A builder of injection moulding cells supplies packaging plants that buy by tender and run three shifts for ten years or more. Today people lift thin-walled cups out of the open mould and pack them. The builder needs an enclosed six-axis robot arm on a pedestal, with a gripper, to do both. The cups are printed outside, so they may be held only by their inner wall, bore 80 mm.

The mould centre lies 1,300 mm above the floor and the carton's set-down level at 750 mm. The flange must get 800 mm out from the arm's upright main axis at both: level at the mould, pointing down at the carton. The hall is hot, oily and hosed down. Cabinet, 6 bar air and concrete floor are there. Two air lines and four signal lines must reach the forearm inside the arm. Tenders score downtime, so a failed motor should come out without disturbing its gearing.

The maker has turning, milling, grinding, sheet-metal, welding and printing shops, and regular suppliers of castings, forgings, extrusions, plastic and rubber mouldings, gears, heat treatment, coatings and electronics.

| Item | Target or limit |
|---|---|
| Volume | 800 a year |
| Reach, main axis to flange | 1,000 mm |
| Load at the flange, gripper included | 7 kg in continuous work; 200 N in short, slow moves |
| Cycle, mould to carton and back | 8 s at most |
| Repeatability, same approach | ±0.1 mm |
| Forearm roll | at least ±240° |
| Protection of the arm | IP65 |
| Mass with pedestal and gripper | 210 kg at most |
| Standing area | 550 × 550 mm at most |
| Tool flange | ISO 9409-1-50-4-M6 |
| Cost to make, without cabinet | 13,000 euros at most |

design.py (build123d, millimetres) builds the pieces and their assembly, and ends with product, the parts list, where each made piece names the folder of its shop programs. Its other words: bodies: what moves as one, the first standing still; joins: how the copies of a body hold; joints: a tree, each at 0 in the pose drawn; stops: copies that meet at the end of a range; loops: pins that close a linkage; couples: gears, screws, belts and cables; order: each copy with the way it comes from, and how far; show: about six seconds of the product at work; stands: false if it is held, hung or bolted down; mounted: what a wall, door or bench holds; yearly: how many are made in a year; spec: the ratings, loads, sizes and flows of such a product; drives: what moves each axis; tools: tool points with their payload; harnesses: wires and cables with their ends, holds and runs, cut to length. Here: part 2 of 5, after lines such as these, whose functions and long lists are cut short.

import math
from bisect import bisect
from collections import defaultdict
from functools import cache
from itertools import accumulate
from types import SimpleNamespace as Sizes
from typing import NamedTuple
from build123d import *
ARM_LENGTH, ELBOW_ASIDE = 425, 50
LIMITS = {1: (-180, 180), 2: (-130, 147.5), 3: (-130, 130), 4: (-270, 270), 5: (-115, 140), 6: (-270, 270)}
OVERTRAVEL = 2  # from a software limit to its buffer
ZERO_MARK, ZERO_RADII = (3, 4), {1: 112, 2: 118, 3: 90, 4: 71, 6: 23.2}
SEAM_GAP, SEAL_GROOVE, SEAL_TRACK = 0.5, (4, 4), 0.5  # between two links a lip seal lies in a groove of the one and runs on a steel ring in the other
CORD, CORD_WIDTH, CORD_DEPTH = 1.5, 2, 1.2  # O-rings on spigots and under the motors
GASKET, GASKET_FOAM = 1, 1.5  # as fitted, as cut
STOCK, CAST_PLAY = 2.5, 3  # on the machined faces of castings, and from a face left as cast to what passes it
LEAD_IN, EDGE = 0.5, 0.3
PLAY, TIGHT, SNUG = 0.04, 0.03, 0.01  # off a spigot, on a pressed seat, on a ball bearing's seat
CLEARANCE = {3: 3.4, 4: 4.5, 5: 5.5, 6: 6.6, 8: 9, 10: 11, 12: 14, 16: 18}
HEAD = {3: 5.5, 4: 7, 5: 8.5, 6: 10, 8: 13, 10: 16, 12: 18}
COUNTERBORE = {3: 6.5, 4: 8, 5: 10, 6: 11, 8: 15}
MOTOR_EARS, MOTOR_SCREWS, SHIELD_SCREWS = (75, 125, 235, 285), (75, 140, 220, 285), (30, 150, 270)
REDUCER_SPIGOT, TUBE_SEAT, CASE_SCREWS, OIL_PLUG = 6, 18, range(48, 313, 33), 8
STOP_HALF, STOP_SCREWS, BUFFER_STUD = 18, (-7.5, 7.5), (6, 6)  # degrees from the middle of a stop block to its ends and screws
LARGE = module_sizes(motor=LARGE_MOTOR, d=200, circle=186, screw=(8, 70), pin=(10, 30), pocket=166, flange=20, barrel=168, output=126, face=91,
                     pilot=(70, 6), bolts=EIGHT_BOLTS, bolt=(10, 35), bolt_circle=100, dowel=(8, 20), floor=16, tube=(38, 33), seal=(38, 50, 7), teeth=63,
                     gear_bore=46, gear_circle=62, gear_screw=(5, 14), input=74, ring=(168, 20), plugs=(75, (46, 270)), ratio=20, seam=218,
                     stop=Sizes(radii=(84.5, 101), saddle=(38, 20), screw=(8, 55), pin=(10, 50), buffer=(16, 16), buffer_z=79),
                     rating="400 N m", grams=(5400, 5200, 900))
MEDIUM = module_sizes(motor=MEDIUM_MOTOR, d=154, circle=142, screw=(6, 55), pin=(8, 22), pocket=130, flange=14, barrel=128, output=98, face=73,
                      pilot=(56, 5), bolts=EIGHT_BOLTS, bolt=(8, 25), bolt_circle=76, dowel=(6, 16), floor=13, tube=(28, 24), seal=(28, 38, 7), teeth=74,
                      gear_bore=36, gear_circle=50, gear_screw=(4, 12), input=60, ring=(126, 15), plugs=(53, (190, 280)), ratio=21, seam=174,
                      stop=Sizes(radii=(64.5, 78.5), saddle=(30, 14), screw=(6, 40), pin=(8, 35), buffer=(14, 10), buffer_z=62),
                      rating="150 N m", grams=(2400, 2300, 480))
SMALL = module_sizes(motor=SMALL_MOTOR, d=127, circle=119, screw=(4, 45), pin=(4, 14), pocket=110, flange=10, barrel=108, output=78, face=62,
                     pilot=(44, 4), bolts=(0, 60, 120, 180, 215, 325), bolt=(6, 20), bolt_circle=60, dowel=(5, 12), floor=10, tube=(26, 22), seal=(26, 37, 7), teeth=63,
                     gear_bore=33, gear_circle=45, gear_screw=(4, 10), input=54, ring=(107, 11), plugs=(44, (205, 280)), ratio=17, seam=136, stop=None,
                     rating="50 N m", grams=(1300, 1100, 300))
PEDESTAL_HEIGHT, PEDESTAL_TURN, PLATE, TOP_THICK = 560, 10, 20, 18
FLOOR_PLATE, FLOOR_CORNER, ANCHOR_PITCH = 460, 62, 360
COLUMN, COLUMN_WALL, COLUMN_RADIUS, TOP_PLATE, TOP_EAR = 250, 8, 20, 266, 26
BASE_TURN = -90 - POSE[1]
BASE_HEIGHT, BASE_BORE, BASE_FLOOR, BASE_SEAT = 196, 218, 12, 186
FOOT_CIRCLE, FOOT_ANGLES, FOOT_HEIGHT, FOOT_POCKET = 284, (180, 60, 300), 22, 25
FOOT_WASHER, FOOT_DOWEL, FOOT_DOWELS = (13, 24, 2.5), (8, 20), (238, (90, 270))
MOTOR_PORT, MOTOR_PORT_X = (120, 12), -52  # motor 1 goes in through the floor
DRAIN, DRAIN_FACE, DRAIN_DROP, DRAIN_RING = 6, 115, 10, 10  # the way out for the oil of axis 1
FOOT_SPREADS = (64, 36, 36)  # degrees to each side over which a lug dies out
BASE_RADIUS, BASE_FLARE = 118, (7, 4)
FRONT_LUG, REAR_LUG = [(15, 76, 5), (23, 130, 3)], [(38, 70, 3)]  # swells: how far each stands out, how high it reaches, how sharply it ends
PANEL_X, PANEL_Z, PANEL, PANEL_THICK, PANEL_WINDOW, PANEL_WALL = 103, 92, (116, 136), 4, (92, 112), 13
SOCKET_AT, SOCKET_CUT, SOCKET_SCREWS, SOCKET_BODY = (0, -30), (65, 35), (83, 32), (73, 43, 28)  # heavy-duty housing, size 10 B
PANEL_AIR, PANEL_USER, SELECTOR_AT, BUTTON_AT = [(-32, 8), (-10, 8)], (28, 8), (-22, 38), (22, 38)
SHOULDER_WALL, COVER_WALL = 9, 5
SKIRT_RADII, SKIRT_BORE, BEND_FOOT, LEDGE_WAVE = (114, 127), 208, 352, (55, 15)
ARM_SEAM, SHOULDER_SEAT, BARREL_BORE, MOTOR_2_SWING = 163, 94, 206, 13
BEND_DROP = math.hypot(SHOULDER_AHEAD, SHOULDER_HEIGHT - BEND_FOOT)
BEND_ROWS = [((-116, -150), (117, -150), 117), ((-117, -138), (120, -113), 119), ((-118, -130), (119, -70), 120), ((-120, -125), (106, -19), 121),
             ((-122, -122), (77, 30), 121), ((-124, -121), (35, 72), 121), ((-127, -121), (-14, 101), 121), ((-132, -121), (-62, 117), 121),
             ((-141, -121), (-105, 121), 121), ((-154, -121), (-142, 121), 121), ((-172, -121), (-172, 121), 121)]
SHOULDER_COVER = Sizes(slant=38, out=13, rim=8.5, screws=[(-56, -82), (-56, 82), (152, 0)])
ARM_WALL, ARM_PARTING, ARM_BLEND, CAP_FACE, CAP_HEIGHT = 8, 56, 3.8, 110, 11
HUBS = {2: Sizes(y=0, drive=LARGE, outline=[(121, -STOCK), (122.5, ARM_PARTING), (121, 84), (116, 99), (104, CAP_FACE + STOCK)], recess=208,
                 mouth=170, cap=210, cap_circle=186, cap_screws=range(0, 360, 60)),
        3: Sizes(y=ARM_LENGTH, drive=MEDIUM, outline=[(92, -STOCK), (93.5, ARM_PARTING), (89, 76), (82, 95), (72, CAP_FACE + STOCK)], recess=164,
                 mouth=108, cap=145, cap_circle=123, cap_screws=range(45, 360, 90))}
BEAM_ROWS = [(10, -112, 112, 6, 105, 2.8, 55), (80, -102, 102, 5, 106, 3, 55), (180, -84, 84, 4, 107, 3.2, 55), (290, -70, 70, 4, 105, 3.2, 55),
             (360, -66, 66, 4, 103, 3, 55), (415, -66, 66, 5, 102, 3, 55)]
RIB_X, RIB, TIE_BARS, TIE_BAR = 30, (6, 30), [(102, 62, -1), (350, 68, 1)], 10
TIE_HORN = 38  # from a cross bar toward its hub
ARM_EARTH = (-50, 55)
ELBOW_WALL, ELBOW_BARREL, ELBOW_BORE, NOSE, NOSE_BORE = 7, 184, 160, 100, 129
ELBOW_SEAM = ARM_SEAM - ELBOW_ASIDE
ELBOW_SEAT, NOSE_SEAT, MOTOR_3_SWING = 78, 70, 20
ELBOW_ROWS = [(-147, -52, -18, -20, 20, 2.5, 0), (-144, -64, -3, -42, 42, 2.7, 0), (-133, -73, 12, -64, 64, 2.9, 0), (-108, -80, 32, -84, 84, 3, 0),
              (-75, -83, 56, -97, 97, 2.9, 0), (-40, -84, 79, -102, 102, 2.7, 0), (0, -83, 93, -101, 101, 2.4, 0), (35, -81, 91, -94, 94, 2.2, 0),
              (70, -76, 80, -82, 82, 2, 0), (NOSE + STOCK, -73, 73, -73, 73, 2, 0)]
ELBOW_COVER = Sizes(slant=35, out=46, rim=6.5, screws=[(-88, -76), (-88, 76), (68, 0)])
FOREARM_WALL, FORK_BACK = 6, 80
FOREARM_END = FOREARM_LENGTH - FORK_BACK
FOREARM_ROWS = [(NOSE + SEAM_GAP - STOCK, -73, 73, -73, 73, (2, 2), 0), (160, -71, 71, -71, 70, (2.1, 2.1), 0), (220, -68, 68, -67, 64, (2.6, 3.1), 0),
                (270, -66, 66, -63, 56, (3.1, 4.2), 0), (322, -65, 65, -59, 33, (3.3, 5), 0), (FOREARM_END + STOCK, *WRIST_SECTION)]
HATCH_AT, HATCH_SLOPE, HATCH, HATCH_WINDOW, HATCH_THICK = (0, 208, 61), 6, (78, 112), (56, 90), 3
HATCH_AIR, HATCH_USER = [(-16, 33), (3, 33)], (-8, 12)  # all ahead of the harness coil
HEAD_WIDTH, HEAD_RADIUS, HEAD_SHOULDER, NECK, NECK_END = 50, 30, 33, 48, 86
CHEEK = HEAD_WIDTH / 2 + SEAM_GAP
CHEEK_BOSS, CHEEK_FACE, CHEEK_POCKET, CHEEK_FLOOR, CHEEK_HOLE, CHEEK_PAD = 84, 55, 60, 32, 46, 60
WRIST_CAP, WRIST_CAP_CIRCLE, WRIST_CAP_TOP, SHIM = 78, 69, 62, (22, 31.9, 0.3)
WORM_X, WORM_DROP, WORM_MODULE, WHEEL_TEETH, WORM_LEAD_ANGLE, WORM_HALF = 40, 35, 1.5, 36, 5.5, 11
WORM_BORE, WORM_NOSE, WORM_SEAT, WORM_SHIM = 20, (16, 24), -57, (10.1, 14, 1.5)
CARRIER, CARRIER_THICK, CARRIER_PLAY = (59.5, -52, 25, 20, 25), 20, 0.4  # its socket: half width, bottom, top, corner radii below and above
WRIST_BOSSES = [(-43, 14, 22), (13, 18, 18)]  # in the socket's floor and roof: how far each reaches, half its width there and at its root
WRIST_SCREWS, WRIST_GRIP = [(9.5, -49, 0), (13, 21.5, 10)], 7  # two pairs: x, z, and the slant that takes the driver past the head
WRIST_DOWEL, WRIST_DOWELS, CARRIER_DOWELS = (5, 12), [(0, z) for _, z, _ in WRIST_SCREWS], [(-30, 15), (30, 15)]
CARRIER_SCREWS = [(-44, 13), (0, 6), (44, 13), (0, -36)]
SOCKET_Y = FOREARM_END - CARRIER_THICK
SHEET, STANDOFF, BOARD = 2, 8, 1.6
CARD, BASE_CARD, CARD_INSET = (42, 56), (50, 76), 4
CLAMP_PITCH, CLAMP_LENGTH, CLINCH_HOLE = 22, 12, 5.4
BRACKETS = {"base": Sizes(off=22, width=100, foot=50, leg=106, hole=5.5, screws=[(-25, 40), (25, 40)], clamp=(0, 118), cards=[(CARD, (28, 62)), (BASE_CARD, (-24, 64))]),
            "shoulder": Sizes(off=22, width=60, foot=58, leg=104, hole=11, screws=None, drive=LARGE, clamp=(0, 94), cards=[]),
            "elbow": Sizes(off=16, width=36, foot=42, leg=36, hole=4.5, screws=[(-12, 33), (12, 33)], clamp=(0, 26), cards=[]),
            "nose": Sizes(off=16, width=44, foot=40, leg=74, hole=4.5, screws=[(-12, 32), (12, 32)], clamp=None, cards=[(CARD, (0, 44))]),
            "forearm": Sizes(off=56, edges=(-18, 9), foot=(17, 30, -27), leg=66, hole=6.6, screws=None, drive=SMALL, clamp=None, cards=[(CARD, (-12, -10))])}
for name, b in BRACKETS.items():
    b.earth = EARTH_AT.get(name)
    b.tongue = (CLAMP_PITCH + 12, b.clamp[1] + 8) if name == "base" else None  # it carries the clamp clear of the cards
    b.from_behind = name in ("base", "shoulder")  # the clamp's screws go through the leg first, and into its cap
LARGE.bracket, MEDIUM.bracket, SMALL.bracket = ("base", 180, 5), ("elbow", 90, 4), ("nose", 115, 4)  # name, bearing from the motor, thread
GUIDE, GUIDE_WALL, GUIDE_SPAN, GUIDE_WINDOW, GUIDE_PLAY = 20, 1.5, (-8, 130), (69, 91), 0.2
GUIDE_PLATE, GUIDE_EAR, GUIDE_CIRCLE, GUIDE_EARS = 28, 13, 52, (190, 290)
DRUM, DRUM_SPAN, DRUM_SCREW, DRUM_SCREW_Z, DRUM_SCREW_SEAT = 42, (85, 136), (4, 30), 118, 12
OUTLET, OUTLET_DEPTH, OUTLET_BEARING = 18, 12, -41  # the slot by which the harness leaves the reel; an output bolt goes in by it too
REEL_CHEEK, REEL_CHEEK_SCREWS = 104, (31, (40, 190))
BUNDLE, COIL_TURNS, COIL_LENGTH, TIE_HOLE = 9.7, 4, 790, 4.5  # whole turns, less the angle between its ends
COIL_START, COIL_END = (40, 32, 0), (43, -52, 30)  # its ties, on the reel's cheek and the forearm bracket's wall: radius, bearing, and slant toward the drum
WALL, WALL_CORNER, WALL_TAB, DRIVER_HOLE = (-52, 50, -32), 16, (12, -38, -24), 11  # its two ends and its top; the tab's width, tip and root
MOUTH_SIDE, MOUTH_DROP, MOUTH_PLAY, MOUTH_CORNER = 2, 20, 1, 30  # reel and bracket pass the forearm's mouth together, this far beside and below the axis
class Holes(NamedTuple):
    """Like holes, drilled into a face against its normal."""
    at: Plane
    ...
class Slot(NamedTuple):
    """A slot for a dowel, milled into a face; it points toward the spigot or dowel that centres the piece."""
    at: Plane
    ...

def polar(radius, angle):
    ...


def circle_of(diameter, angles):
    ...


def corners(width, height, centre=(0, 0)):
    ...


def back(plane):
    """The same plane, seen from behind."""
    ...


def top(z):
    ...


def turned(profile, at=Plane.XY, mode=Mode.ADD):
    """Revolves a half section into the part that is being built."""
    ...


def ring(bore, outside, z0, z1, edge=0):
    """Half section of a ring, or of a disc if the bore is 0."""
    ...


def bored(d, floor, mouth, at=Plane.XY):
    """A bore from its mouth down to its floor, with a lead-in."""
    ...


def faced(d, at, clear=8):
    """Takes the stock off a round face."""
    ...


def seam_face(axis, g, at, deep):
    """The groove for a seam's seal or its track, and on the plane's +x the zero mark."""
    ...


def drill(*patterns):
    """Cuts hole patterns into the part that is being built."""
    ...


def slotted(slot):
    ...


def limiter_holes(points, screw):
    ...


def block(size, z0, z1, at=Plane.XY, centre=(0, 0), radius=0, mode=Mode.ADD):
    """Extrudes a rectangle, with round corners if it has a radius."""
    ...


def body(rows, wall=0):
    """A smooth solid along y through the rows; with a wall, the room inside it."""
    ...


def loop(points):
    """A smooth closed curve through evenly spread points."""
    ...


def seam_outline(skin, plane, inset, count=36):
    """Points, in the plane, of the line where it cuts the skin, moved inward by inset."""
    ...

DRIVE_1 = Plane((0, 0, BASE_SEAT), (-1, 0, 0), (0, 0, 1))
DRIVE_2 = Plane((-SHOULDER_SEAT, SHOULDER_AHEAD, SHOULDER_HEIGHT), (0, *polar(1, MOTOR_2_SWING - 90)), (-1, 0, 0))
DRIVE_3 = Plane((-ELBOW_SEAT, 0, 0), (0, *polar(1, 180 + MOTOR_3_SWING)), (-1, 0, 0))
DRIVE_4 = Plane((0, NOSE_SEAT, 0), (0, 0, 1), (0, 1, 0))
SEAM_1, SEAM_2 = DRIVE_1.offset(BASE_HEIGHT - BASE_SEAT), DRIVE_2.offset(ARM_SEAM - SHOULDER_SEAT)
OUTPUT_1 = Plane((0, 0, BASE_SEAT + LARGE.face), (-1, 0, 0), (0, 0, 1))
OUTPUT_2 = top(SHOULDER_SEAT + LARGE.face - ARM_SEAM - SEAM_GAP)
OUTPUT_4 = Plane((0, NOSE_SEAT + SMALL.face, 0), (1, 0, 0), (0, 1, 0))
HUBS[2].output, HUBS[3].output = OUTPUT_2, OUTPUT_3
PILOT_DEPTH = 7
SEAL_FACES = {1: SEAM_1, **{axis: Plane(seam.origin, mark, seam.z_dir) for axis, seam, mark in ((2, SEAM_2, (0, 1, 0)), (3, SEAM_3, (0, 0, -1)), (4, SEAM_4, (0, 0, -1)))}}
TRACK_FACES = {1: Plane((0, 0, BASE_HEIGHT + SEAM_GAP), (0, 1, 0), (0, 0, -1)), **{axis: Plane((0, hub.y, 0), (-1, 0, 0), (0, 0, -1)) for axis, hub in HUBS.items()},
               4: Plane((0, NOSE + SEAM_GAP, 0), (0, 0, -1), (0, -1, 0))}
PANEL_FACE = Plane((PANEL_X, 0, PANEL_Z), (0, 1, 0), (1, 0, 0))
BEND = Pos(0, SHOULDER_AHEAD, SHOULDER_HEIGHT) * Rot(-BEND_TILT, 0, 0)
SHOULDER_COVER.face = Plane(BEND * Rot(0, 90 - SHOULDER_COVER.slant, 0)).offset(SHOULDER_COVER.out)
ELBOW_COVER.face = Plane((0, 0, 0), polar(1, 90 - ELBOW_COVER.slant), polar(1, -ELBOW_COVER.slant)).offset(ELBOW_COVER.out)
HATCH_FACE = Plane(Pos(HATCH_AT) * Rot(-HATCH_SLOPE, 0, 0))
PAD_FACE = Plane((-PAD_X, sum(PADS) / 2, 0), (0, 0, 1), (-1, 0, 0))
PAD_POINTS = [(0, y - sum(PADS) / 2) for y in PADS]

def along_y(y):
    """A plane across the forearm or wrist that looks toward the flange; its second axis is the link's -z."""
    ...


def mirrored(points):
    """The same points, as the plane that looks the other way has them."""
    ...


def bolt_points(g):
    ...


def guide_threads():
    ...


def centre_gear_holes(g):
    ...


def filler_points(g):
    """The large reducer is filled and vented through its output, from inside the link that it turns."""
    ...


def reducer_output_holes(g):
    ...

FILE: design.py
def make_reducer_output(g):
    rear, race, hollow, nose = g.height - REDUCER_SPIGOT, g.output / 2, g.input / 2 + 0.05, g.face + g.pilot[1]
    with BuildPart() as output:
        turned([(hollow, rear), (race, rear), (race, rear + 8.05), (race + 6, rear + 8.05), (race + 6, g.face - 12.05), (race, g.face - 12.05), (race, g.face, LEAD_IN),
                ((g.pilot[0] - PLAY) / 2, g.face), ((g.pilot[0] - PLAY) / 2, nose, LEAD_IN), (g.tube[0] / 2, nose, LEAD_IN), (g.tube[0] / 2, g.face - TUBE_SEAT),
                (hollow, g.face - TUBE_SEAT), (hollow, rear + 12), (hollow + 3, rear + 12), (hollow + 3, rear + 5), (hollow, rear + 5)])
        drill(*reducer_output_holes(g), Holes(top(g.face), [(0, -g.bolt_circle / 2)], g.dowel[0], g.dowel[1] / 2, "reamed"))
        drill(Holes(top(g.face), filler_points(g), DRAIN, g.face - rear))
    return output.part


def reducer_input_holes(g):
    return centre_gear_holes(g)._replace(at=back(top(g.gear_to)), d=g.gear_screw[0], depth=9, kind="tapped", sink=())


def make_reducer_input(g):
    rear, bore, spigot, r = g.height - REDUCER_SPIGOT, g.tube[0] / 2 + 1, (g.gear_bore - PLAY) / 2, g.input / 2
    with BuildPart() as shaft:
        turned([(bore, g.gear_to - 4), (spigot, g.gear_to - 4, LEAD_IN), (spigot, g.gear_to), (r, g.gear_to), (r, rear + 5.05), (r + 3, rear + 5.05),
                (r + 3, rear + 11.95), (r, rear + 11.95), (r, g.face - TUBE_SEAT - 1), (bore, g.face - TUBE_SEAT - 1)])
        drill(reducer_input_holes(g))
    return shaft.part


def make_seam_seal(g):
    """Axial lip seal. Its foot is squeezed between the walls of the groove; free, its greased lip stands 1 higher than drawn."""
    r, half, deep = g.seam / 2, SEAL_GROOVE[0] / 2 + 0.25, SEAL_GROOVE[1]
    with BuildPart() as seal:
        turned([(r - half, -deep, EDGE), (r + half, -deep, EDGE), (r + half, -2), (r - 0.8, -2), (r + 1.4, SEAM_GAP - 0.3), (r + 0.9, SEAM_GAP + 0.2), (r - 1.8, -1.4), (r - half, -2)])
    return seal.part


def make_seal_track(g):
    """Hard-rolled, bright strip."""
    with BuildPart() as track:
        turned(ring(g.seam - SEAL_GROOVE[0] + 0.4, g.seam + SEAL_GROOVE[0] - 0.4, 0, SEAL_TRACK))
    return track.part


def stop_outline(g):
    inner, outer = g.stop.radii
    with BuildSketch() as outline:
        Circle(outer)
        Circle(inner, mode=Mode.SUBTRACT)
        Polygon((0, 0), polar(2 * outer, -STOP_HALF), polar(2 * outer, STOP_HALF), align=None, mode=Mode.INTERSECT)
    return outline.sketch


def stop_holes(g):
    saddle, thick = top(g.shoulder + g.stop.saddle[1]), g.stop.saddle[1]
    return [Holes(saddle, circle_of(g.circle, STOP_SCREWS), CLEARANCE[g.stop.screw[0]], thick), Holes(saddle, [(g.circle / 2, 0)], g.pin[0], thick, "reamed through")]


def buffer_threads(g):
    radius = sum(g.stop.radii) / 2
    horn = (polar(radius, STOP_HALF)[1] - g.stop.saddle[0] / 2) + 1.5
    return [Holes(Plane((*polar(radius, side * STOP_HALF), g.stop.buffer_z), (0, 0, 1), polar(1, side * (STOP_HALF + 90))), [(0, 0)], BUFFER_STUD[0], round(horn, 1), "tapped through")
            for side in (-1, 1)]


def make_stop_block(g):
    """Screwed and dowelled through the reducer's flange to the gear case; a buffer on each horn meets the lug in the upper arm."""
    with BuildPart() as stop:
        extrude(top(g.shoulder) * stop_outline(g), g.face - CAST_PLAY - g.shoulder)
        block((2 * g.d, g.stop.saddle[0]), g.shoulder + g.stop.saddle[1], g.face, mode=Mode.SUBTRACT)
        drill(*stop_holes(g), *buffer_threads(g))
    return stop.part


def motor_notch(g, at, mode):
    """The cored gap in a seat ring for the motor and its ears."""
    m, span = g.motor, (-g.ring[1] - 1, CAST_PLAY)
    turned(ring(0, m.d + 2 * CAST_PLAY + 1, *span), Plane(at.location * Pos(g.offset, 0)), mode)
    if m.ear:
        x, y = (v + m.ear[0] / 2 + CAST_PLAY for v in polar(m.circle / 2, MOTOR_EARS[0]))
        block((2 * x, 2 * y), *span, at, (g.offset, 0), m.ear[0] / 2 + CAST_PLAY, mode)


def seat_ring(g, at, bore, mouth, outside):
    """Leaves the ring that a gear module is screwed to, and the rim up to its seam, standing in a casting's room."""
    step = [(g.d / 2 - STOCK, PILOT_DEPTH)] if bore > g.d else []
    with BuildPart() as metal:
        turned([(g.ring[0] / 2, -g.ring[1]), (outside / 2, -g.ring[1]), (outside / 2, mouth + 20), (bore / 2, mouth + 20), (bore / 2, PILOT_DEPTH),
                *step, (g.d / 2 - 2 * STOCK, STOCK), (g.ring[0] / 2, STOCK)], at)
        motor_notch(g, at, Mode.SUBTRACT)
    add(metal.part, mode=Mode.SUBTRACT)


def seat_holes(g, at):
    return Holes(at, circle_of(g.circle, CASE_SCREWS), g.screw[0], g.ring[1] - 1, "tapped")


def output_holes(g, at):
    """Bolt and filler holes in the floor of the link that a reducer turns."""
    return [Holes(back(at), mirrored(bolt_points(g)), CLEARANCE[g.bolt[0]], g.floor + STOCK),
            Holes(back(at), filler_points(g), OIL_PLUG + 6, g.floor + STOCK)]


def output_slot(g, at):
    return Slot(back(at), (0, g.bolt_circle / 2), g.dowel[0], g.floor + 0.5)


def pad_of(g):
    """Diameter of the pad under the heads of a reducer's output bolts."""
    return g.bolt_circle + HEAD[g.bolt[0]] + 2


def floor_section(g, z):
    """A casting's room from the cored hole in its floor, over the pad, to the floor round it."""
    hole, pad, above = g.pilot[0] / 2 - STOCK, pad_of(g) / 2, z + g.floor
    return [(0, z - 10), (hole, z - 10), (hole, above + STOCK), (pad, above + STOCK), (pad + 1, above - 1)]


def output_seat(g, at):
    """Pilot bore, the face for the bolt heads, the holes and the dowel's slot."""
    bored(g.pilot[0], -g.floor - 4, 0, back(at))
    faced(pad_of(g) + 3, at.offset(g.floor), 4)
    drill(*output_holes(g, at))
    slotted(output_slot(g, at))


# ================================================================ pedestal
ANCHOR_HOLES = Holes(top(PLATE), corners(ANCHOR_PITCH, ANCHOR_PITCH), CLEARANCE[16], PLATE)
TOP_PLATE_HOLES = Holes(top(TOP_THICK), circle_of(FOOT_CIRCLE, [a + BASE_TURN - PEDESTAL_TURN for a in FOOT_ANGLES]), 12, TOP_THICK, "tapped through")
TOP_PLATE_DOWELS = Holes(top(TOP_THICK), circle_of(FOOT_DOWELS[0], [a + BASE_TURN - PEDESTAL_TURN for a in FOOT_DOWELS[1]]), FOOT_DOWEL[0], FOOT_DOWEL[1] / 2, "reamed")


def make_floor_plate():
    with BuildPart() as plate:
        with BuildSketch() as outline:
            Rectangle(FLOOR_PLATE, FLOOR_PLATE)
            chamfer(outline.vertices(), FLOOR_CORNER)
            fillet(outline.vertices(), 8)
            Circle(40, mode=Mode.SUBTRACT)  # vents the column
        extrude(amount=PLATE)
        drill(ANCHOR_HOLES)
    return plate.part


def make_column():
    with BuildPart() as column:
        with BuildSketch():
            RectangleRounded(COLUMN, COLUMN, COLUMN_RADIUS)
            RectangleRounded(COLUMN - 2 * COLUMN_WALL, COLUMN - 2 * COLUMN_WALL, COLUMN_RADIUS - COLUMN_WALL, mode=Mode.SUBTRACT)
        extrude(amount=PEDESTAL_HEIGHT - PLATE - TOP_THICK)
    return column.part


def make_top_plate():
    with BuildPart() as plate:
        with BuildSketch() as outline:
            RectangleRounded(TOP_PLATE, TOP_PLATE, COLUMN_RADIUS + (TOP_PLATE - COLUMN) / 2)
            with Locations(*TOP_PLATE_HOLES.points[:2]):
                Circle(TOP_EAR)
            fillet([v for v in outline.vertices() if any(abs(math.dist((v.X, v.Y), p) - TOP_EAR) < 0.01 for p in TOP_PLATE_HOLES.points[:2])], 12)
        extrude(amount=TOP_THICK)
        drill(TOP_PLATE_HOLES, TOP_PLATE_DOWELS)
    return plate.part


# ================================================================ base
PANEL_SCREWS = corners(PANEL[0] - 12, PANEL[1] - 24) + [(PANEL[0] / 2 - 6, 0), (6 - PANEL[0] / 2, 0)]
PANEL_HOLES = Holes(PANEL_FACE, PANEL_SCREWS, 5, 8.5, "tapped")
PANEL_FLAT = (PANEL[0] + 6, PANEL[1] + 6)
FOOT_HOLES = Holes(top(120), circle_of(FOOT_CIRCLE, FOOT_ANGLES), CLEARANCE[12], 120, sink=(FOOT_POCKET, 120 - FOOT_HEIGHT))
FOOT_DOWEL_HOLES = Holes(back(Plane.XY), circle_of(*FOOT_DOWELS), FOOT_DOWEL[0], FOOT_DOWEL[1] / 2 + 1, "reamed")
PORT_FACE, PORT_DEPTH = back(Plane(Pos(MOTOR_PORT_X, 0))), BASE_FLOOR + 8
DRAIN_AT = polar(LARGE.plugs[0], LARGE.plugs[1][1])
DRAIN_MOUTH = Plane((-DRAIN_AT[0], DRAIN_FACE, BASE_SEAT - DRAIN_DROP), (1, 0, 0), (0, 1, 0))
DRAIN_HOLES = [Holes(DRIVE_1, [DRAIN_AT], DRAIN + 2, DRAIN_DROP + 4, "blind", (DRAIN_RING + 2 * CORD, CORD_DEPTH)),
               Holes(DRAIN_MOUTH.offset(6), [(0, 0)], OIL_PLUG, 16, "tapped", (OIL_PLUG + 6, 6)), Holes(DRAIN_MOUTH, [(0, 0)], DRAIN, DRAIN_FACE + round(DRAIN_AT[1]), "blind")]


@cache
def base_outside():
    def radius(angle, z):
        down = 1 - z / BASE_HEIGHT
        apart = [abs((angle - lug + 180) % 360 - 180) / spread for lug, spread in zip(FOOT_ANGLES, FOOT_SPREADS)]
        lugs = [sum(out * math.exp(-((z + 15) / high) ** power) for out, high, power in lug) for lug in (FRONT_LUG, REAR_LUG, REAR_LUG)]
        return BASE_RADIUS + BASE_FLARE[0] * down + BASE_FLARE[1] * down ** 2 + sum(out * math.cos(min(a, 1) * math.pi / 2) ** 2 for a, out in zip(apart, lugs))
    heights = [k * (BASE_HEIGHT + 2 * STOCK) / 17 - STOCK for k in range(18)]
    return Solid.make_loft([loop([(*polar(radius(a, z), a), z) for a in range(0, 360, 10)]) for z in heights])


@cache
def base_room():
    with BuildPart() as room:
        turned([(0, BASE_FLOOR), (BASE_BORE / 2, BASE_FLOOR, 6), (BASE_BORE / 2, BASE_HEIGHT + 10), (0, BASE_HEIGHT + 10)])
        block((200, 2 * PANEL_Z), -PANEL_WALL, 10, PANEL_FACE, mode=Mode.SUBTRACT)  # backs the connector plate's flat, from the floor to the seat ring
        turned(ring(LARGE.d - 2 * STOCK, 240, 0, 30), DRIVE_1, Mode.SUBTRACT)
        turned(ring(LARGE.ring[0], 240, -LARGE.ring[1], STOCK), DRIVE_1, Mode.SUBTRACT)
        block((24, 50), -LARGE.ring[1], STOCK, DRIVE_1, (DRAIN_AT[0], DRAIN_AT[1] - 13), 11, Mode.SUBTRACT)
        motor_notch(LARGE, DRIVE_1, Mode.ADD)
    return room.part


def make_base():
    with BuildPart() as base:
        add(base_outside())
        add(base_room(), mode=Mode.SUBTRACT)
        faced(400, back(Plane.XY))
        faced(260, SEAM_1)
        bored(LARGE.d, BASE_SEAT - BASE_HEIGHT, 0, SEAM_1)
        seam_face(1, LARGE, SEAL_FACES[1], SEAL_GROOVE[1])
        bored(MOTOR_PORT[0], -PORT_DEPTH, 0, PORT_FACE)
        block(PANEL_FLAT, 0, 40, PANEL_FACE, radius=12, mode=Mode.SUBTRACT)
        block(PANEL_WINDOW, -PANEL_WALL - 1, 0, PANEL_FACE, radius=12, mode=Mode.SUBTRACT)
        drill(FOOT_HOLES, FOOT_DOWEL_HOLES, seat_holes(LARGE, DRIVE_1), PANEL_HOLES, *DRAIN_HOLES)
        for angle in FOOT_ANGLES:  # opens each counterbore to the outside, where its rim would thin to nothing
            block((60, FOOT_POCKET - 1), FOOT_HEIGHT, 120, Plane(Rot(0, 0, angle)), (FOOT_CIRCLE / 2 + 30, 0), mode=Mode.SUBTRACT)
    return base.part


def make_panel_gasket():
    with BuildPart() as gasket:
        block(PANEL, 0, GASKET_FOAM, radius=10)
        block([side - 4 for side in PANEL_WINDOW], 0, GASKET_FOAM, radius=12, mode=Mode.SUBTRACT)
        limiter_holes(PANEL_SCREWS, 5)
    return gasket.part


PANEL_THREADS = [Holes(top(PANEL_THICK), corners(*SOCKET_SCREWS, SOCKET_AT), 4, PANEL_THICK, "tapped through")]


def make_connector_plate():
    with BuildPart() as plate:
        block(PANEL, 0, PANEL_THICK, radius=10)
        block(SOCKET_CUT, 0, PANEL_THICK, centre=SOCKET_AT, radius=3, mode=Mode.SUBTRACT)
        drill(Holes(top(PANEL_THICK), PANEL_SCREWS, CLEARANCE[5], PANEL_THICK), *PANEL_THREADS,
              Holes(top(PANEL_THICK), [*PANEL_AIR, PANEL_USER, SELECTOR_AT, BUTTON_AT], 12.5, PANEL_THICK))
    return plate.part


# ================================================================ shoulder
SKIRT_FOOT = BASE_HEIGHT + SEAM_GAP


@cache
def bend(wall=0):
    sections = []
    for inner, outer, half in BEND_ROWS:
        a, b = Vector(inner[0], 0, inner[1]), Vector(outer[0], 0, outer[1])
        inward = (a - b).normalized() * ((a - b).length / 2 - wall)
        sections.append(loop([(a + b) / 2 + inward * u + Vector(0, (half - wall) * v, 0) for u, v in circle_of(2, range(0, 360, 20))]))
    return BEND * Solid.make_loft(sections)


@cache
def elbow_skin(wall=0):
    """The wall's room ends short of the tail."""
    return body(ELBOW_ROWS if not wall else [(-140, -69, 4, -53, 53, 2.8, 0), *ELBOW_ROWS[2:]], wall)


SHOULDER_COVER.skin, ELBOW_COVER.skin = bend, elbow_skin


def cover_lugs(cover, at, z0, z1):
    for x, y in cover.screws:
        size, centre = ((16, 56), (x, y + math.copysign(20, y))) if y else ((56, 16), (x + 20, 0))
        block(size, z0, z1, at, centre, 7.9, Mode.SUBTRACT)


def cover_opening(cover):
    """Opens a casting's room under its cover, and leaves a lug for each screw."""
    extrude(cover.face.offset(-14) * Face(loop(seam_outline(cover.skin(), cover.face, cover.rim))), 22, dir=cover.face.z_dir)
    cover_lugs(cover, cover.face, -18, STOCK + 1)


def cover_threads(cover):
    return Holes(cover.face, cover.screws, 6, 12, "tapped")


@cache
def shoulder_outside():
    """The skirt ends in a ledge, which rises in a wave at the rear."""
    ledge, (half, rise) = Plane(BEND).offset(-BEND_DROP), LEDGE_WAVE
    with BuildPart() as shoulder:
        turned([(0, SKIRT_FOOT - STOCK), (SKIRT_RADII[0], SKIRT_FOOT - STOCK), (SKIRT_RADII[1], BEND_FOOT + 80), (0, BEND_FOOT + 80)], Plane(Rot(0, 0, 90)))
        block((300, 150), 0, 150, ledge, (0, 75), mode=Mode.SUBTRACT)
        with BuildSketch(Plane(ledge.origin, ledge.x_dir, -ledge.y_dir)):
            with BuildLine():
                Polyline((half, 0), (150, 0), (150, 150), (-150, 150), (-150, 0), (-half, 0))
                Spline((-half, 0), (0, rise), (half, 0), tangents=[(1, 0), (1, 0)])
            make_face()
        extrude(amount=160, mode=Mode.SUBTRACT)
        fillet([e for e in shoulder.faces().filter_by(GeomType.CONE).edges() if e.bounding_box().min.Z > SKIRT_FOOT], 3)
        add(bend())
        split(bisect_by=SHOULDER_COVER.face.offset(STOCK), keep=Keep.BOTTOM)
        split(bisect_by=SEAM_2.offset(STOCK), keep=Keep.BOTTOM)
    return shoulder.part


@cache
def shoulder_room():
    floor = OUTPUT_1.origin.Z
    with BuildPart() as room:
        turned([*floor_section(LARGE, floor), (SKIRT_BORE / 2 + 1, floor + LARGE.floor - 1, 4), (SKIRT_BORE / 2 + 3, BEND_FOOT + 60), (0, BEND_FOOT + 60)], Plane(Rot(0, 0, 90)))
        split(bisect_by=Plane(BEND).offset(-BEND_DROP - 6), keep=Keep.BOTTOM)
        add(bend(SHOULDER_WALL).split(top(floor + LARGE.floor + 6), Keep.TOP))
        split(bisect_by=SHOULDER_COVER.face.offset(-1), keep=Keep.BOTTOM)
        cover_opening(SHOULDER_COVER)
        seat_ring(LARGE, DRIVE_2, BARREL_BORE, ARM_SEAM - SHOULDER_SEAT, 260)
        turned([(0, SKIRT_FOOT - 10), (SKIRT_BORE / 2, SKIRT_FOOT - 10), (SKIRT_BORE / 2, floor + 1, 4), (LARGE.output / 2 + 4, floor + 1),
                (LARGE.output / 2 + 2, floor - STOCK), (0, floor - STOCK)])
    return room.part


def make_shoulder():
    with BuildPart() as shoulder:
        add(shoulder_outside())
        add(shoulder_room(), mode=Mode.SUBTRACT)
        faced(260, back(top(SKIRT_FOOT)))
        faced(LARGE.output + 12, back(OUTPUT_1))
        output_seat(LARGE, OUTPUT_1)
        faced(260, SEAM_2)
        bored(LARGE.d, 0, PILOT_DEPTH, DRIVE_2)
        seam_face(1, LARGE, TRACK_FACES[1], SEAL_TRACK)
        seam_face(2, LARGE, SEAL_FACES[2], SEAL_GROOVE[1])
        faced(400, SHOULDER_COVER.face)
        drill(seat_holes(LARGE, DRIVE_2), cover_threads(SHOULDER_COVER))
    return shoulder.part


def cover_holes(cover):
    return Holes(top(30), cover.screws, CLEARANCE[6], 30, sink=(COUNTERBORE[6], 25))


def cover_dome(cover, wall=0):
    """What the seam cuts off the link's skin, lying on the seam."""
    return (cover.face.offset(GASKET).location.inverse() * cover.skin(wall)).split(top(-STOCK))


def cover_room(cover):
    """The hollow of a cover, less a boss for each screw."""
    with BuildPart() as room:
        add(cover_dome(cover, COVER_WALL))
        for x, y in cover.screws:
            turned([(0, -5), (9, -5), (11, 50), (0, 50)], Plane(Pos(x, y)), Mode.SUBTRACT)
    return room.part


def make_cover(cover):
    with BuildPart() as lid:
        add(cover_dome(cover))
        split(bisect_by=Plane.XY)
        add(cover_room(cover), mode=Mode.SUBTRACT)
        drill(cover_holes(cover))
    return lid.part


def make_cover_gasket(cover):
    with BuildPart() as opening:
        extrude(Face(loop(seam_outline(cover.skin(), cover.face, cover.rim))), GASKET_FOAM, dir=(0, 0, 1))
        cover_lugs(cover, Plane.XY, 0, GASKET_FOAM)
    with BuildPart() as gasket:
        extrude(Face(loop(seam_outline(cover.skin(), cover.face.offset(GASKET), 0.2))), GASKET_FOAM, dir=(0, 0, 1))
        add(opening.part, mode=Mode.SUBTRACT)
        limiter_holes(cover.screws, 6)
    return gasket.part


# ================================================================ upper arm
def hub_plane(hub, z=0):
    return Plane((0, hub.y, z), (1, 0, 0), (0, 0, 1))


def cap_points(hub):
    return circle_of(hub.cap_circle, hub.cap_screws)


def stop_lug(axis):
    """Outline of the lug that is cast into a hub's recess; each of its ends meets a buffer squarely, just past a limit."""
    g, sense, swing = HUBS[axis].drive, *{2: (-1, MOTOR_2_SWING), 3: (1, MOTOR_3_SWING)}[axis]
    ends = [[Vector(r, side * sense * g.stop.buffer[1]).rotate(Axis.Z, 270 - swing + sense * (limit + side * (OVERTRAVEL + STOP_HALF)))
             for r in (g.barrel / 2 - 5, HUBS[axis].recess / 2 + 8)] for side, limit in zip((-1, 1), LIMITS[axis])]
    with BuildSketch() as lug:
        Polygon(*[*ends[0], *ends[1][::-1]][::-sense], align=None)
        Circle(g.barrel / 2 + CAST_PLAY, mode=Mode.SUBTRACT)
    return lug.sketch

ARM_EARTH_THREAD = Holes(back(OUTPUT_2), mirrored([ARM_EARTH]), 4, LARGE.floor - 1, "tapped through")


def cap_threads(hub):
    return Holes(hub_plane(hub, CAP_FACE), cap_points(hub), 5, 10, "tapped")


@cache
def arm_outside():
    with BuildPart() as arm:
        for hub in HUBS.values():
            away = 1 if hub.y else -1
            with BuildSketch(Plane((0, hub.y, 0), (0, away, 0), (away, 0, 0))):
                with BuildLine():
                    Polyline(hub.outline[-1], (0, CAP_FACE + STOCK), (0, -STOCK), *hub.outline[:2])
                    Spline(*hub.outline[1:])
                make_face()
            revolve(axis=Axis((0, hub.y, 0), (0, 0, 1)))
        add(body(BEAM_ROWS))
        fillet([e for e in arm.edges().filter_by(GeomType.BSPLINE) if e.bounding_box().size.X > 100], ARM_BLEND)
    return arm.part


@cache
def arm_room():
    with BuildPart() as room:
        add(body(BEAM_ROWS, ARM_WALL))
        for x in (-RIB_X, RIB_X):
            block((RIB[0], ARM_LENGTH), 0, RIB[1], centre=(x, ARM_LENGTH / 2), mode=Mode.SUBTRACT)
        for axis, hub in HUBS.items():
            seat, wide, at = hub.output.origin.Z, hub.outline[0][0] - ARM_WALL, Plane((0, hub.y, 0), (0, 1 if hub.y else -1, 0), (0, 0, 1))
            g, floor = hub.drive, seat + hub.drive.floor - 1
            turned(ring(0, hub.recess + 2 * ARM_WALL + 4, -5, floor), at, Mode.SUBTRACT)
            turned(ring(0, hub.cap_circle + 16, CAP_FACE - 16, CAP_FACE), at, Mode.SUBTRACT)
            turned([*floor_section(hub.drive, seat), (wide, floor, 4), (hub.outline[2][0] - ARM_WALL, hub.outline[2][1]),
                    (hub.outline[3][0] - ARM_WALL - 1, CAP_FACE - 16), (hub.mouth / 2, CAP_FACE - 16), (hub.mouth / 2, CAP_FACE + 10), (0, CAP_FACE + 10)], at)
            turned([(0, -10), (hub.recess / 2, -10), (hub.recess / 2, seat + 1, 2), (g.output / 2 + 4, seat + 1), (g.output / 2 + 2, seat - STOCK), (0, seat - STOCK)], at)
            extrude(hub.output.offset(g.stop.buffer_z - g.stop.buffer[0] / 2 - g.face) * stop_lug(axis), 25, dir=(0, 0, 1), mode=Mode.SUBTRACT)
        for y, z, toward in TIE_BARS:
            horn = [(0, 0), (4, 0), (4, TIE_HORN - 6), (5, TIE_HORN - 4), (5, TIE_HORN, 1), (0, TIE_HORN)]
            turned(horn, Plane((0, y, z), (1, 0, 0), (0, toward, 0)), Mode.SUBTRACT)
            turned(ring(0, TIE_BAR, -110, 110), Plane((0, y, z), (0, 1, 0), (1, 0, 0)), Mode.SUBTRACT)
    return room.part


def make_upper_arm():
    with BuildPart() as arm:
        add(arm_outside())
        add(arm_room(), mode=Mode.SUBTRACT)
        for axis, hub in HUBS.items():
            faced(260, back(hub_plane(hub)))
            faced(260, hub_plane(hub, CAP_FACE))
            seam_face(axis, hub.drive, TRACK_FACES[axis], SEAL_TRACK)
            faced(hub.drive.output + 12, back(hub.output))
            output_seat(hub.drive, hub.output)
            drill(cap_threads(hub))
        drill(ARM_EARTH_THREAD)
    return arm.part


def arm_cap_profile(hub):
    rim = hub.cap / 2
    return [(0, CAP_HEIGHT - 4), (hub.mouth / 2 - 10, CAP_HEIGHT - 4), (hub.mouth / 2, 0), (rim, 0, EDGE), (rim, 2.5), (rim - 4, 5.5), (rim - 10, 8), (rim - 18, 10),
            (rim - 28, CAP_HEIGHT), (0, CAP_HEIGHT)]


def arm_cap_holes(hub):
    return Holes(top(CAP_HEIGHT), cap_points(hub), CLEARANCE[5], CAP_HEIGHT, sink=(COUNTERBORE[5], CAP_HEIGHT - 3))


def make_arm_cap(hub):
    with BuildPart() as cap:
        turned(arm_cap_profile(hub))
        drill(arm_cap_holes(hub))
    return cap.part


def make_cap_gasket(hub):
    with BuildPart() as gasket:
        turned(ring(hub.mouth, hub.cap, 0, GASKET_FOAM))
        limiter_holes(cap_points(hub), 5)
    return gasket.part


# ================================================================ elbow
@cache
def elbow_outside():
    with BuildPart() as elbow:
        add(elbow_skin())
        turned(ring(0, ELBOW_BARREL, 0, ELBOW_SEAM + STOCK), Plane((0, 0, 0), (0, -1, 0), (-1, 0, 0)))
        split(bisect_by=ELBOW_COVER.face.offset(STOCK), keep=Keep.BOTTOM)
    return elbow.part


@cache
def elbow_room():
    with BuildPart() as room:
        add(elbow_skin(ELBOW_WALL))
        turned(ring(0, ELBOW_BORE + 12, 0, ELBOW_SEAM + 10), Plane((0, 0, 0), (0, -1, 0), (-1, 0, 0)))
        turned(ring(0, NOSE_BORE + 8, 0, NOSE - NOSE_SEAT + 10), DRIVE_4)
        faced(260, Plane(ELBOW_COVER.face.location * Pos(-40, 0, -1)), 60)
        cover_opening(ELBOW_COVER)
        seat_ring(MEDIUM, DRIVE_3, ELBOW_BORE, ELBOW_SEAM - ELBOW_SEAT, 214)
        turned(ring(0, NOSE_BORE + 8, 0, NOSE - NOSE_SEAT + 10), DRIVE_4)
        seat_ring(SMALL, DRIVE_4, SMALL.d - 2 * STOCK, NOSE - NOSE_SEAT, 160)
    return room.part


def make_elbow():
    with BuildPart() as elbow:
        add(elbow_outside())
        add(elbow_room(), mode=Mode.SUBTRACT)
        for axis, g, seat, pilot, rim in ((3, MEDIUM, DRIVE_3, PILOT_DEPTH, 200), (4, SMALL, DRIVE_4, NOSE - NOSE_SEAT, 160)):
            faced(rim, SEAL_FACES[axis])
            bored(g.d, 0, pilot, seat)
            seam_face(axis, g, SEAL_FACES[axis], SEAL_GROOVE[1])
            drill(seat_holes(g, seat))
        faced(400, ELBOW_COVER.face)
        drill(cover_threads(ELBOW_COVER))
    return elbow.part


# ================================================================ forearm
HATCH_SCREWS = corners(HATCH[0] - 11, HATCH[1] - 22) + [(HATCH[0] / 2 - 5.5, 0), (5.5 - HATCH[0] / 2, 0)]
HATCH_THREADS = Holes(HATCH_FACE, HATCH_SCREWS, 4, 7.5, "tapped")
PAD_THREADS = Holes(PAD_FACE, PAD_POINTS, 5, 8.5, "tapped")
CARRIER_SOCKET = CARRIER_THICK + 8


def wrist_screw_rows(y):
    """The plane and points of each pair of screws that draw the fork onto the forearm, where they cross the joint at y."""
    return [(Plane((0, y, z), (1, 0, 0), (0, *polar(1, slant))), [(-x, 0), (x, 0)]) for x, z, slant in WRIST_SCREWS]


def hole_and_slot(at, dowels):
    """For a pair of the fork's dowels: the second centres the piece in a reamed hole, the first clocks it in a slot."""
    (first, second), d, depth = mirrored(dowels), WRIST_DOWEL[0], WRIST_DOWEL[1] / 2 + 1
    return Holes(at, [second], d, depth, "reamed"), Slot(at, first, d, depth, second)


WRIST_THREADS = [Holes(at.offset(LEAD_IN), points, 5, 15, "tapped") for at, points in wrist_screw_rows(FOREARM_END)]
WRIST_DOWEL_HOLE, WRIST_DOWEL_SLOT = hole_and_slot(along_y(FOREARM_END), WRIST_DOWELS)


def carrier_outline(at, grow=0, low_radius=CARRIER[3]):
    """Outline of the socket in the forearm, and of the wrist's motor carrier that hangs free in it."""
    (half, bottom, upper, _, high_radius), (low, high) = CARRIER, WRIST_BOSSES
    right = [(low[1], low[0], 4.5), (low[2], bottom, 6.5), (half, bottom, low_radius), (half, upper, high_radius), (high[2], upper, 6.5), (high[1], high[0], 4.5)]
    bends = [(-x, -z, radius) for x, z, radius in right] + [(x, -z, radius) for x, z, radius in right[::-1]]
    with BuildSketch(at) as outline:
        Polygon(*[p[:2] for p in bends], align=None)
        for x, y, radius in bends:
            fillet(outline.vertices().sort_by_distance((x, y))[0], radius)
        if grow:
            offset(amount=grow)
    return outline.sketch


@cache
def forearm_outside():
    with BuildPart() as forearm:
        add(body(FOREARM_ROWS))
        for z, grow in ((-22, 8), (STOCK, 1)):
            with BuildSketch(HATCH_FACE.offset(z)):
                RectangleRounded(HATCH[0] + grow, HATCH[1] + grow, 10 + grow / 2)
        loft()
        for point in PAD_POINTS:
            turned([(0, -10), (12, -10), (9, STOCK), (0, STOCK)], Plane(PAD_FACE.location * Pos(point)))
    return forearm.part


@cache
def forearm_room():
    floor = OUTPUT_4.origin.Y + SMALL.floor - 1
    with BuildPart() as room:
        add(body(FOREARM_ROWS, FOREARM_WALL))
        split(bisect_by=along_y(floor))
        split(bisect_by=along_y(SOCKET_Y - 6), keep=Keep.BOTTOM)
        extrude(carrier_outline(along_y(SOCKET_Y - 10), -2), 45)
        turned([*floor_section(SMALL, 0)[3:], (0, SMALL.floor - 1), (0, SMALL.floor + STOCK)], OUTPUT_4, Mode.SUBTRACT)
        turned(ring(0, SMALL.pilot[0] - 2 * STOCK, -10, 20), OUTPUT_4)
        turned(ring(0, NOSE_BORE - 2 * STOCK, -45, -STOCK), OUTPUT_4)
        block((HATCH[0] + 30, HATCH[1]), -12, 20, HATCH_FACE, radius=4, mode=Mode.SUBTRACT)
        for point in PAD_POINTS:
            turned([(0, -14), (7, -14), (12, 0), (0, 0)], Plane(PAD_FACE.location * Pos(point)), Mode.SUBTRACT)
    return room.part


def make_forearm():
    with BuildPart() as forearm:
        add(forearm_outside())
        add(forearm_room(), mode=Mode.SUBTRACT)
        faced(170, back(along_y(NOSE + SEAM_GAP)))
        bored(NOSE_BORE, 0, OUTPUT_4.origin.Y - NOSE - SEAM_GAP, back(OUTPUT_4))
        seam_face(4, SMALL, TRACK_FACES[4], SEAL_TRACK)
        output_seat(SMALL, OUTPUT_4)
        faced(190, along_y(FOREARM_END))
        extrude(carrier_outline(along_y(FOREARM_END - CARRIER_SOCKET)), CARRIER_SOCKET, mode=Mode.SUBTRACT)
        block((HATCH[0] + 24, HATCH[1] + 6), 0, 20, HATCH_FACE, radius=11, mode=Mode.SUBTRACT)
        block(HATCH_WINDOW, -13, 0, HATCH_FACE, radius=11, mode=Mode.SUBTRACT)
        faced(90, PAD_FACE)
        drill(HATCH_THREADS, PAD_THREADS, *WRIST_THREADS, WRIST_DOWEL_HOLE)
        slotted(WRIST_DOWEL_SLOT)
    return forearm.part


def make_hatch_gasket():
    with BuildPart() as gasket:
        block(HATCH, 0, GASKET_FOAM, radius=10)
        block([side - 2 for side in HATCH_WINDOW], 0, GASKET_FOAM, radius=10, mode=Mode.SUBTRACT)
        limiter_holes(HATCH_SCREWS, 4)
    return gasket.part


def make_forearm_hatch():
    with BuildPart() as hatch:
        block(HATCH, 0, HATCH_THICK, radius=10)
        drill(Holes(top(HATCH_THICK), HATCH_SCREWS, CLEARANCE[4], HATCH_THICK), Holes(top(HATCH_THICK), [*HATCH_AIR, HATCH_USER], 12.5, HATCH_THICK))
    return hatch.part


# ================================================================ harness brackets: the joint's axis is z, the foot points to +y
def foot_points(b):
    """A bracket on a link's floor goes under two of the output bolts."""
    if b is BRACKETS["forearm"]:
        return [p for p in bolt_points(b.drive) if p[0] > 0 >= p[1]]
    return b.screws or sorted(bolt_points(b.drive), key=lambda p: round(p[1], 3))[-2:]


def leg_plane(b, inner=False):
    """The leg's outer face, or the one toward the axis; its second axis is z."""
    return Plane((0, b.off, 0), (1, 0, 0), (0, -1, 0)) if inner else Plane((0, b.off + SHEET, 0), (-1, 0, 0), (0, 1, 0))


def card_points(size, centre=(0, 0)):
    return corners(size[0] - 2 * CARD_INSET, size[1] - 2 * CARD_INSET, centre)


def on_leg(b, x, y):
    """Cards and earth studs stand on the leg's outer face, but in the forearm on the wall, away from the coil."""
    if b is BRACKETS["forearm"]:
        return Pos(x, y, b.leg + SHEET) * Rot(0, 0, -90)
    return leg_plane(b).location * Pos(-x, y)


def card_seats(b):
    return [(size, on_leg(b, *at) * Pos(0, 0, STANDOFF - SHEET)) for size, at in b.cards]


def clamp_holes(b):
    return Holes(leg_plane(b, True), [(b.clamp[0] + side * CLAMP_PITCH / 2, b.clamp[1]) for side in (-1, 1) if b.clamp],
                 CLEARANCE[4] if b.from_behind else CLINCH_HOLE, SHEET)


def standoff_holes(b):
    return Holes(leg_plane(b, True), [p for size, centre in b.cards for p in card_points(size, centre)] + ([b.earth] if b.earth else []), 4.2, SHEET)


def make_bracket(b):
    with BuildPart() as bracket:
        with BuildSketch(Plane.YZ) as side:
            Polygon((b.off, 0), (b.foot, 0), (b.foot, SHEET), (b.off + SHEET, SHEET), (b.off + SHEET, b.leg), (b.off, b.leg), align=None)
            fillet(side.vertices().sort_by_distance((b.off + SHEET, SHEET))[0], SHEET)
            fillet(side.vertices().sort_by_distance((b.off, 0))[0], 2 * SHEET)
        extrude(amount=b.width / 2, both=True)
        if b.tongue:
            block((b.tongue[0], 2 * (b.tongue[1] - b.leg)), -SHEET, 0, leg_plane(b), (0, b.leg), 4)
        drill(Holes(top(SHEET), foot_points(b), b.hole, SHEET), standoff_holes(b), clamp_holes(b))
    return bracket.part


def forearm_foot(b):
    """It lies under two output bolts, behind the reel's cheek."""
    (upper, lower), (near, far, ear) = b.edges, b.foot
    with BuildSketch() as foot:
        Polygon((near, ear), (far, ear), (b.off - 4 * SHEET, upper), (b.off - SHEET, upper), (b.off - SHEET, lower), (near, lower), align=None)
        with Locations(*foot_points(b)):
            Circle(b.hole / 2, mode=Mode.SUBTRACT)
    return foot.sketch


def through_mouth():
    """The largest outline that goes into the forearm, whose cast wall is rounder than its socket."""
    return carrier_outline(Plane((MOUTH_SIDE, -MOUTH_DROP, 0)), -MOUTH_PLAY, MOUTH_CORNER)


def tie_seat(radius, bearing, slant):
    """The bundle runs along its y."""
    return Rot(0, 0, bearing) * Pos(radius, 0) * Rot(0, 0, -slant)


def tie_holes(tie):
    """One on each side of the bundle, the inner one first."""
    return [tuple((tie_seat(*tie) * Pos(side * (BUNDLE + TIE_HOLE) / 2, 0)).position)[:2] for side in SIDES]


def forearm_wall(b):
    """It keeps the coil on the drum and holds its end on a tab; the foot's bolts and their driver go through its two large holes."""
    (upper, lower), (size, centre), (left, right, crest), (width, tip, root) = b.edges, b.cards[0], WALL, WALL_TAB
    near, far = (tie_seat(*COIL_END).position.X + side * width / 2 for side in SIDES)
    tab = [(near, crest), (near, tip), (far, tip), (far, root), (far + width, upper)]
    with BuildSketch() as wall:
        Polygon((left, b.off), (left, crest), *tab, (b.off - SHEET, upper), (b.off - SHEET, lower), (right, lower), (right, b.off), align=None)
        for corner, radius in [((left, crest), WALL_CORNER), *((p, 2.5) for p in (*tab, (right, lower)))]:
            fillet(wall.vertices().sort_by_distance(corner)[0], radius)
        add(through_mouth(), mode=Mode.INTERSECT)
        for points, d in (([*card_points(size[::-1], centre), b.earth], 4.2), (foot_points(b), DRIVER_HOLE), (tie_holes(COIL_END)[:1], TIE_HOLE)):
            with Locations(*points):
                Circle(d / 2, mode=Mode.SUBTRACT)
    return wall.sketch


def make_forearm_bracket():
    """Its leg passes outside the coil, on +x, and its wall stands across the axis."""
    b = BRACKETS["forearm"]
    with BuildPart() as bracket:
        with BuildSketch(Plane.XZ.offset(-b.edges[1])):
            with Locations((0, (b.leg + SHEET) / 2)):
                RectangleRounded(2 * (b.off + SHEET), b.leg + SHEET, 2 * SHEET)
                RectangleRounded(2 * b.off, b.leg - SHEET, SHEET, mode=Mode.SUBTRACT)
        extrude(amount=b.edges[1] - b.edges[0])
        split(bisect_by=Plane.YZ.offset(b.off - SHEET))
        extrude(forearm_foot(b), SHEET, dir=(0, 0, 1))
        extrude(top(b.leg) * forearm_wall(b), SHEET, dir=(0, 0, 1))
    return bracket.part


def make_card(size):
    with BuildPart() as card:
        block(size, 0, BOARD)
        drill(Holes(top(BOARD), card_points(size), 3.2, BOARD))
    return card.part


# ================================================================ guide and reel for the harness coil of axis 4
WINDOW_FLOOR = Plane((0, 0, sum(GUIDE_WINDOW) / 2), (0, 0, 1), (0, -1, 0))
GUIDE_HOLE = Holes(WINDOW_FLOOR.offset(GUIDE / 2), [(DRUM_SCREW_Z - WINDOW_FLOOR.origin.Z, 0)], DRUM_SCREW[0] + GUIDE_PLAY, GUIDE)
DRUM_SIDE = Plane((0, 0, DRUM_SCREW_Z), WINDOW_FLOOR.x_dir, WINDOW_FLOOR.z_dir)
DRUM_HOLES = [Holes(DRUM_SIDE.offset(DRUM / 2), [(0, 0)], CLEARANCE[4], DRUM / 2, sink=(COUNTERBORE[4], DRUM / 2 - DRUM_SCREW_SEAT)),
              Holes(back(DRUM_SIDE).offset(DRUM / 2), [(0, 0)], DRUM_SCREW[0], (DRUM - GUIDE) / 2, "tapped through")]
REEL_CHEEK_THREADS = Holes(back(top(DRUM_SPAN[0])), mirrored(circle_of(*REEL_CHEEK_SCREWS)), 3, 7, "tapped")


def make_harness_guide():
    """It stands still with the elbow and takes the harness through the turning cable tube, and out by its window."""
    with BuildPart() as guide:
        turned(ring(GUIDE - 2 * GUIDE_WALL, GUIDE, *GUIDE_SPAN))
        block((GUIDE_WINDOW[1] - GUIDE_WINDOW[0], 2 * GUIDE), 0, GUIDE, WINDOW_FLOOR, mode=Mode.SUBTRACT)
        drill(GUIDE_HOLE)
    return guide.part


def make_guide_plate():
    ears = guide_threads().points
    with BuildPart() as plate:
        with BuildSketch() as outline:
            Circle(GUIDE_PLATE / 2)
            with Locations(*ears):
                Circle(GUIDE_EAR / 2)
            make_hull()
        extrude(outline.sketch, SHEET, dir=(0, 0, 1))
        drill(Holes(top(SHEET), [(0, 0)], GUIDE + GUIDE_PLAY, SHEET), Holes(top(SHEET), ears, CLEARANCE[4], SHEET))
    return plate.part


def drum_profile():
    (rear, front), bore = DRUM_SPAN, (GUIDE + GUIDE_PLAY) / 2
    return [(bore, rear), (DRUM / 2, rear), (DRUM / 2, front, 1), (bore, front, LEAD_IN)]


def outlet_outline(z):
    with BuildSketch(top(z)) as outline:
        SlotCenterPoint(polar(SMALL.bolt_circle / 4, OUTLET_BEARING), (0, 0), OUTLET)
    return outline.sketch


def make_harness_drum():
    """The coil winds down toward it, and so is never bent tighter than its radius."""
    with BuildPart() as drum:
        turned(drum_profile())
        extrude(outlet_outline(DRUM_SPAN[0]), OUTLET_DEPTH, dir=(0, 0, 1), mode=Mode.SUBTRACT)
        drill(*DRUM_HOLES, REEL_CHEEK_THREADS)
    return drum.part


def make_reel_cheek():
    """It keeps the coil off the output bolts, and holds its start."""
    with BuildPart() as cheek:
        with BuildSketch() as outline:
            Circle(REEL_CHEEK / 2)
            add(through_mouth(), mode=Mode.INTERSECT)
            add(outlet_outline(0), mode=Mode.SUBTRACT)
        extrude(outline.sketch, SHEET, dir=(0, 0, 1))
        drill(Holes(top(SHEET), [(0, 0)], GUIDE + GUIDE_PLAY, SHEET), Holes(top(SHEET), circle_of(*REEL_CHEEK_SCREWS), CLEARANCE[3], SHEET),
              Holes(top(SHEET), tie_holes(COIL_START), TIE_HOLE, SHEET), Holes(top(SHEET), foot_points(BRACKETS["forearm"])[:1], DRIVER_HOLE, SHEET))
    return cheek.part


# ================================================================ wrist
def cheek_plane(side, x=0):
    """A plane across axis 5 that looks out of the left (-1) or right (1) cheek."""
    return Plane((side * x, 0, 0), (0, -1, 0), (side, 0, 0))


def worm_plane(side, y=0):
    return Plane((side * WORM_X, y, -WORM_DROP), (0, 0, 1), (0, 1, 0))


SIDES = (-1, 1)
WRIST_CAP_POINTS = circle_of(WRIST_CAP_CIRCLE, range(45, 360, 90))
FORK_FACE = back(along_y(-FORK_BACK))
WORM_POINTS = [(side * WORM_X, -WORM_DROP) for side in SIDES]
FORK_HOLES = [Holes(FORK_FACE, WORM_POINTS, WORM_BORE, FORK_BACK + WORM_HALF + 3, "flat"),
              Holes(back(along_y(WORM_HALF + 3)), WORM_POINTS, 12 - TIGHT, WORM_NOSE[1] - WORM_HALF - 3, "reamed"),  # 12 R6, for HK0808 in light alloy
              Holes(FORK_FACE, CARRIER_SCREWS, 5, 11.5, "tapped"),
              Holes(FORK_FACE, WRIST_DOWELS + CARRIER_DOWELS, WRIST_DOWEL[0], WRIST_DOWEL[1] / 2, "reamed")]
FORK_SCREWS = [Holes(at.offset(30), points, CLEARANCE[5], 30.5, sink=(COUNTERBORE[5], 30 - WRIST_GRIP)) for at, points in wrist_screw_rows(-FORK_BACK)]
ZERO_HOLE = circle_of(WRIST_CAP_CIRCLE, [210])  # at the zero of axis 5 the gauge pin goes through cap and cheek into the head
FORK_PLUGS = Holes(top(46), [(side * 42, -14) for side in SIDES], OIL_PLUG, 23, "tapped through", (13, 8))
SLOT_FLANK = [(0, 33), (35, 27.5), (90, 26)]  # along and beside the head's neck, at each end of its travel


def cap_screw_holes(side):
    return Holes(cheek_plane(side, CHEEK_FACE), WRIST_CAP_POINTS, 3, 6.5, "tapped")


def zero_hole(side, in_head=False):
    face, deep, kind = (HEAD_WIDTH / 2, 5, "reamed") if in_head else (CHEEK_FACE, CHEEK_FACE - CHEEK, "reamed through")
    return Holes(cheek_plane(side, face), ZERO_HOLE, ZERO_MARK[0], deep, kind)
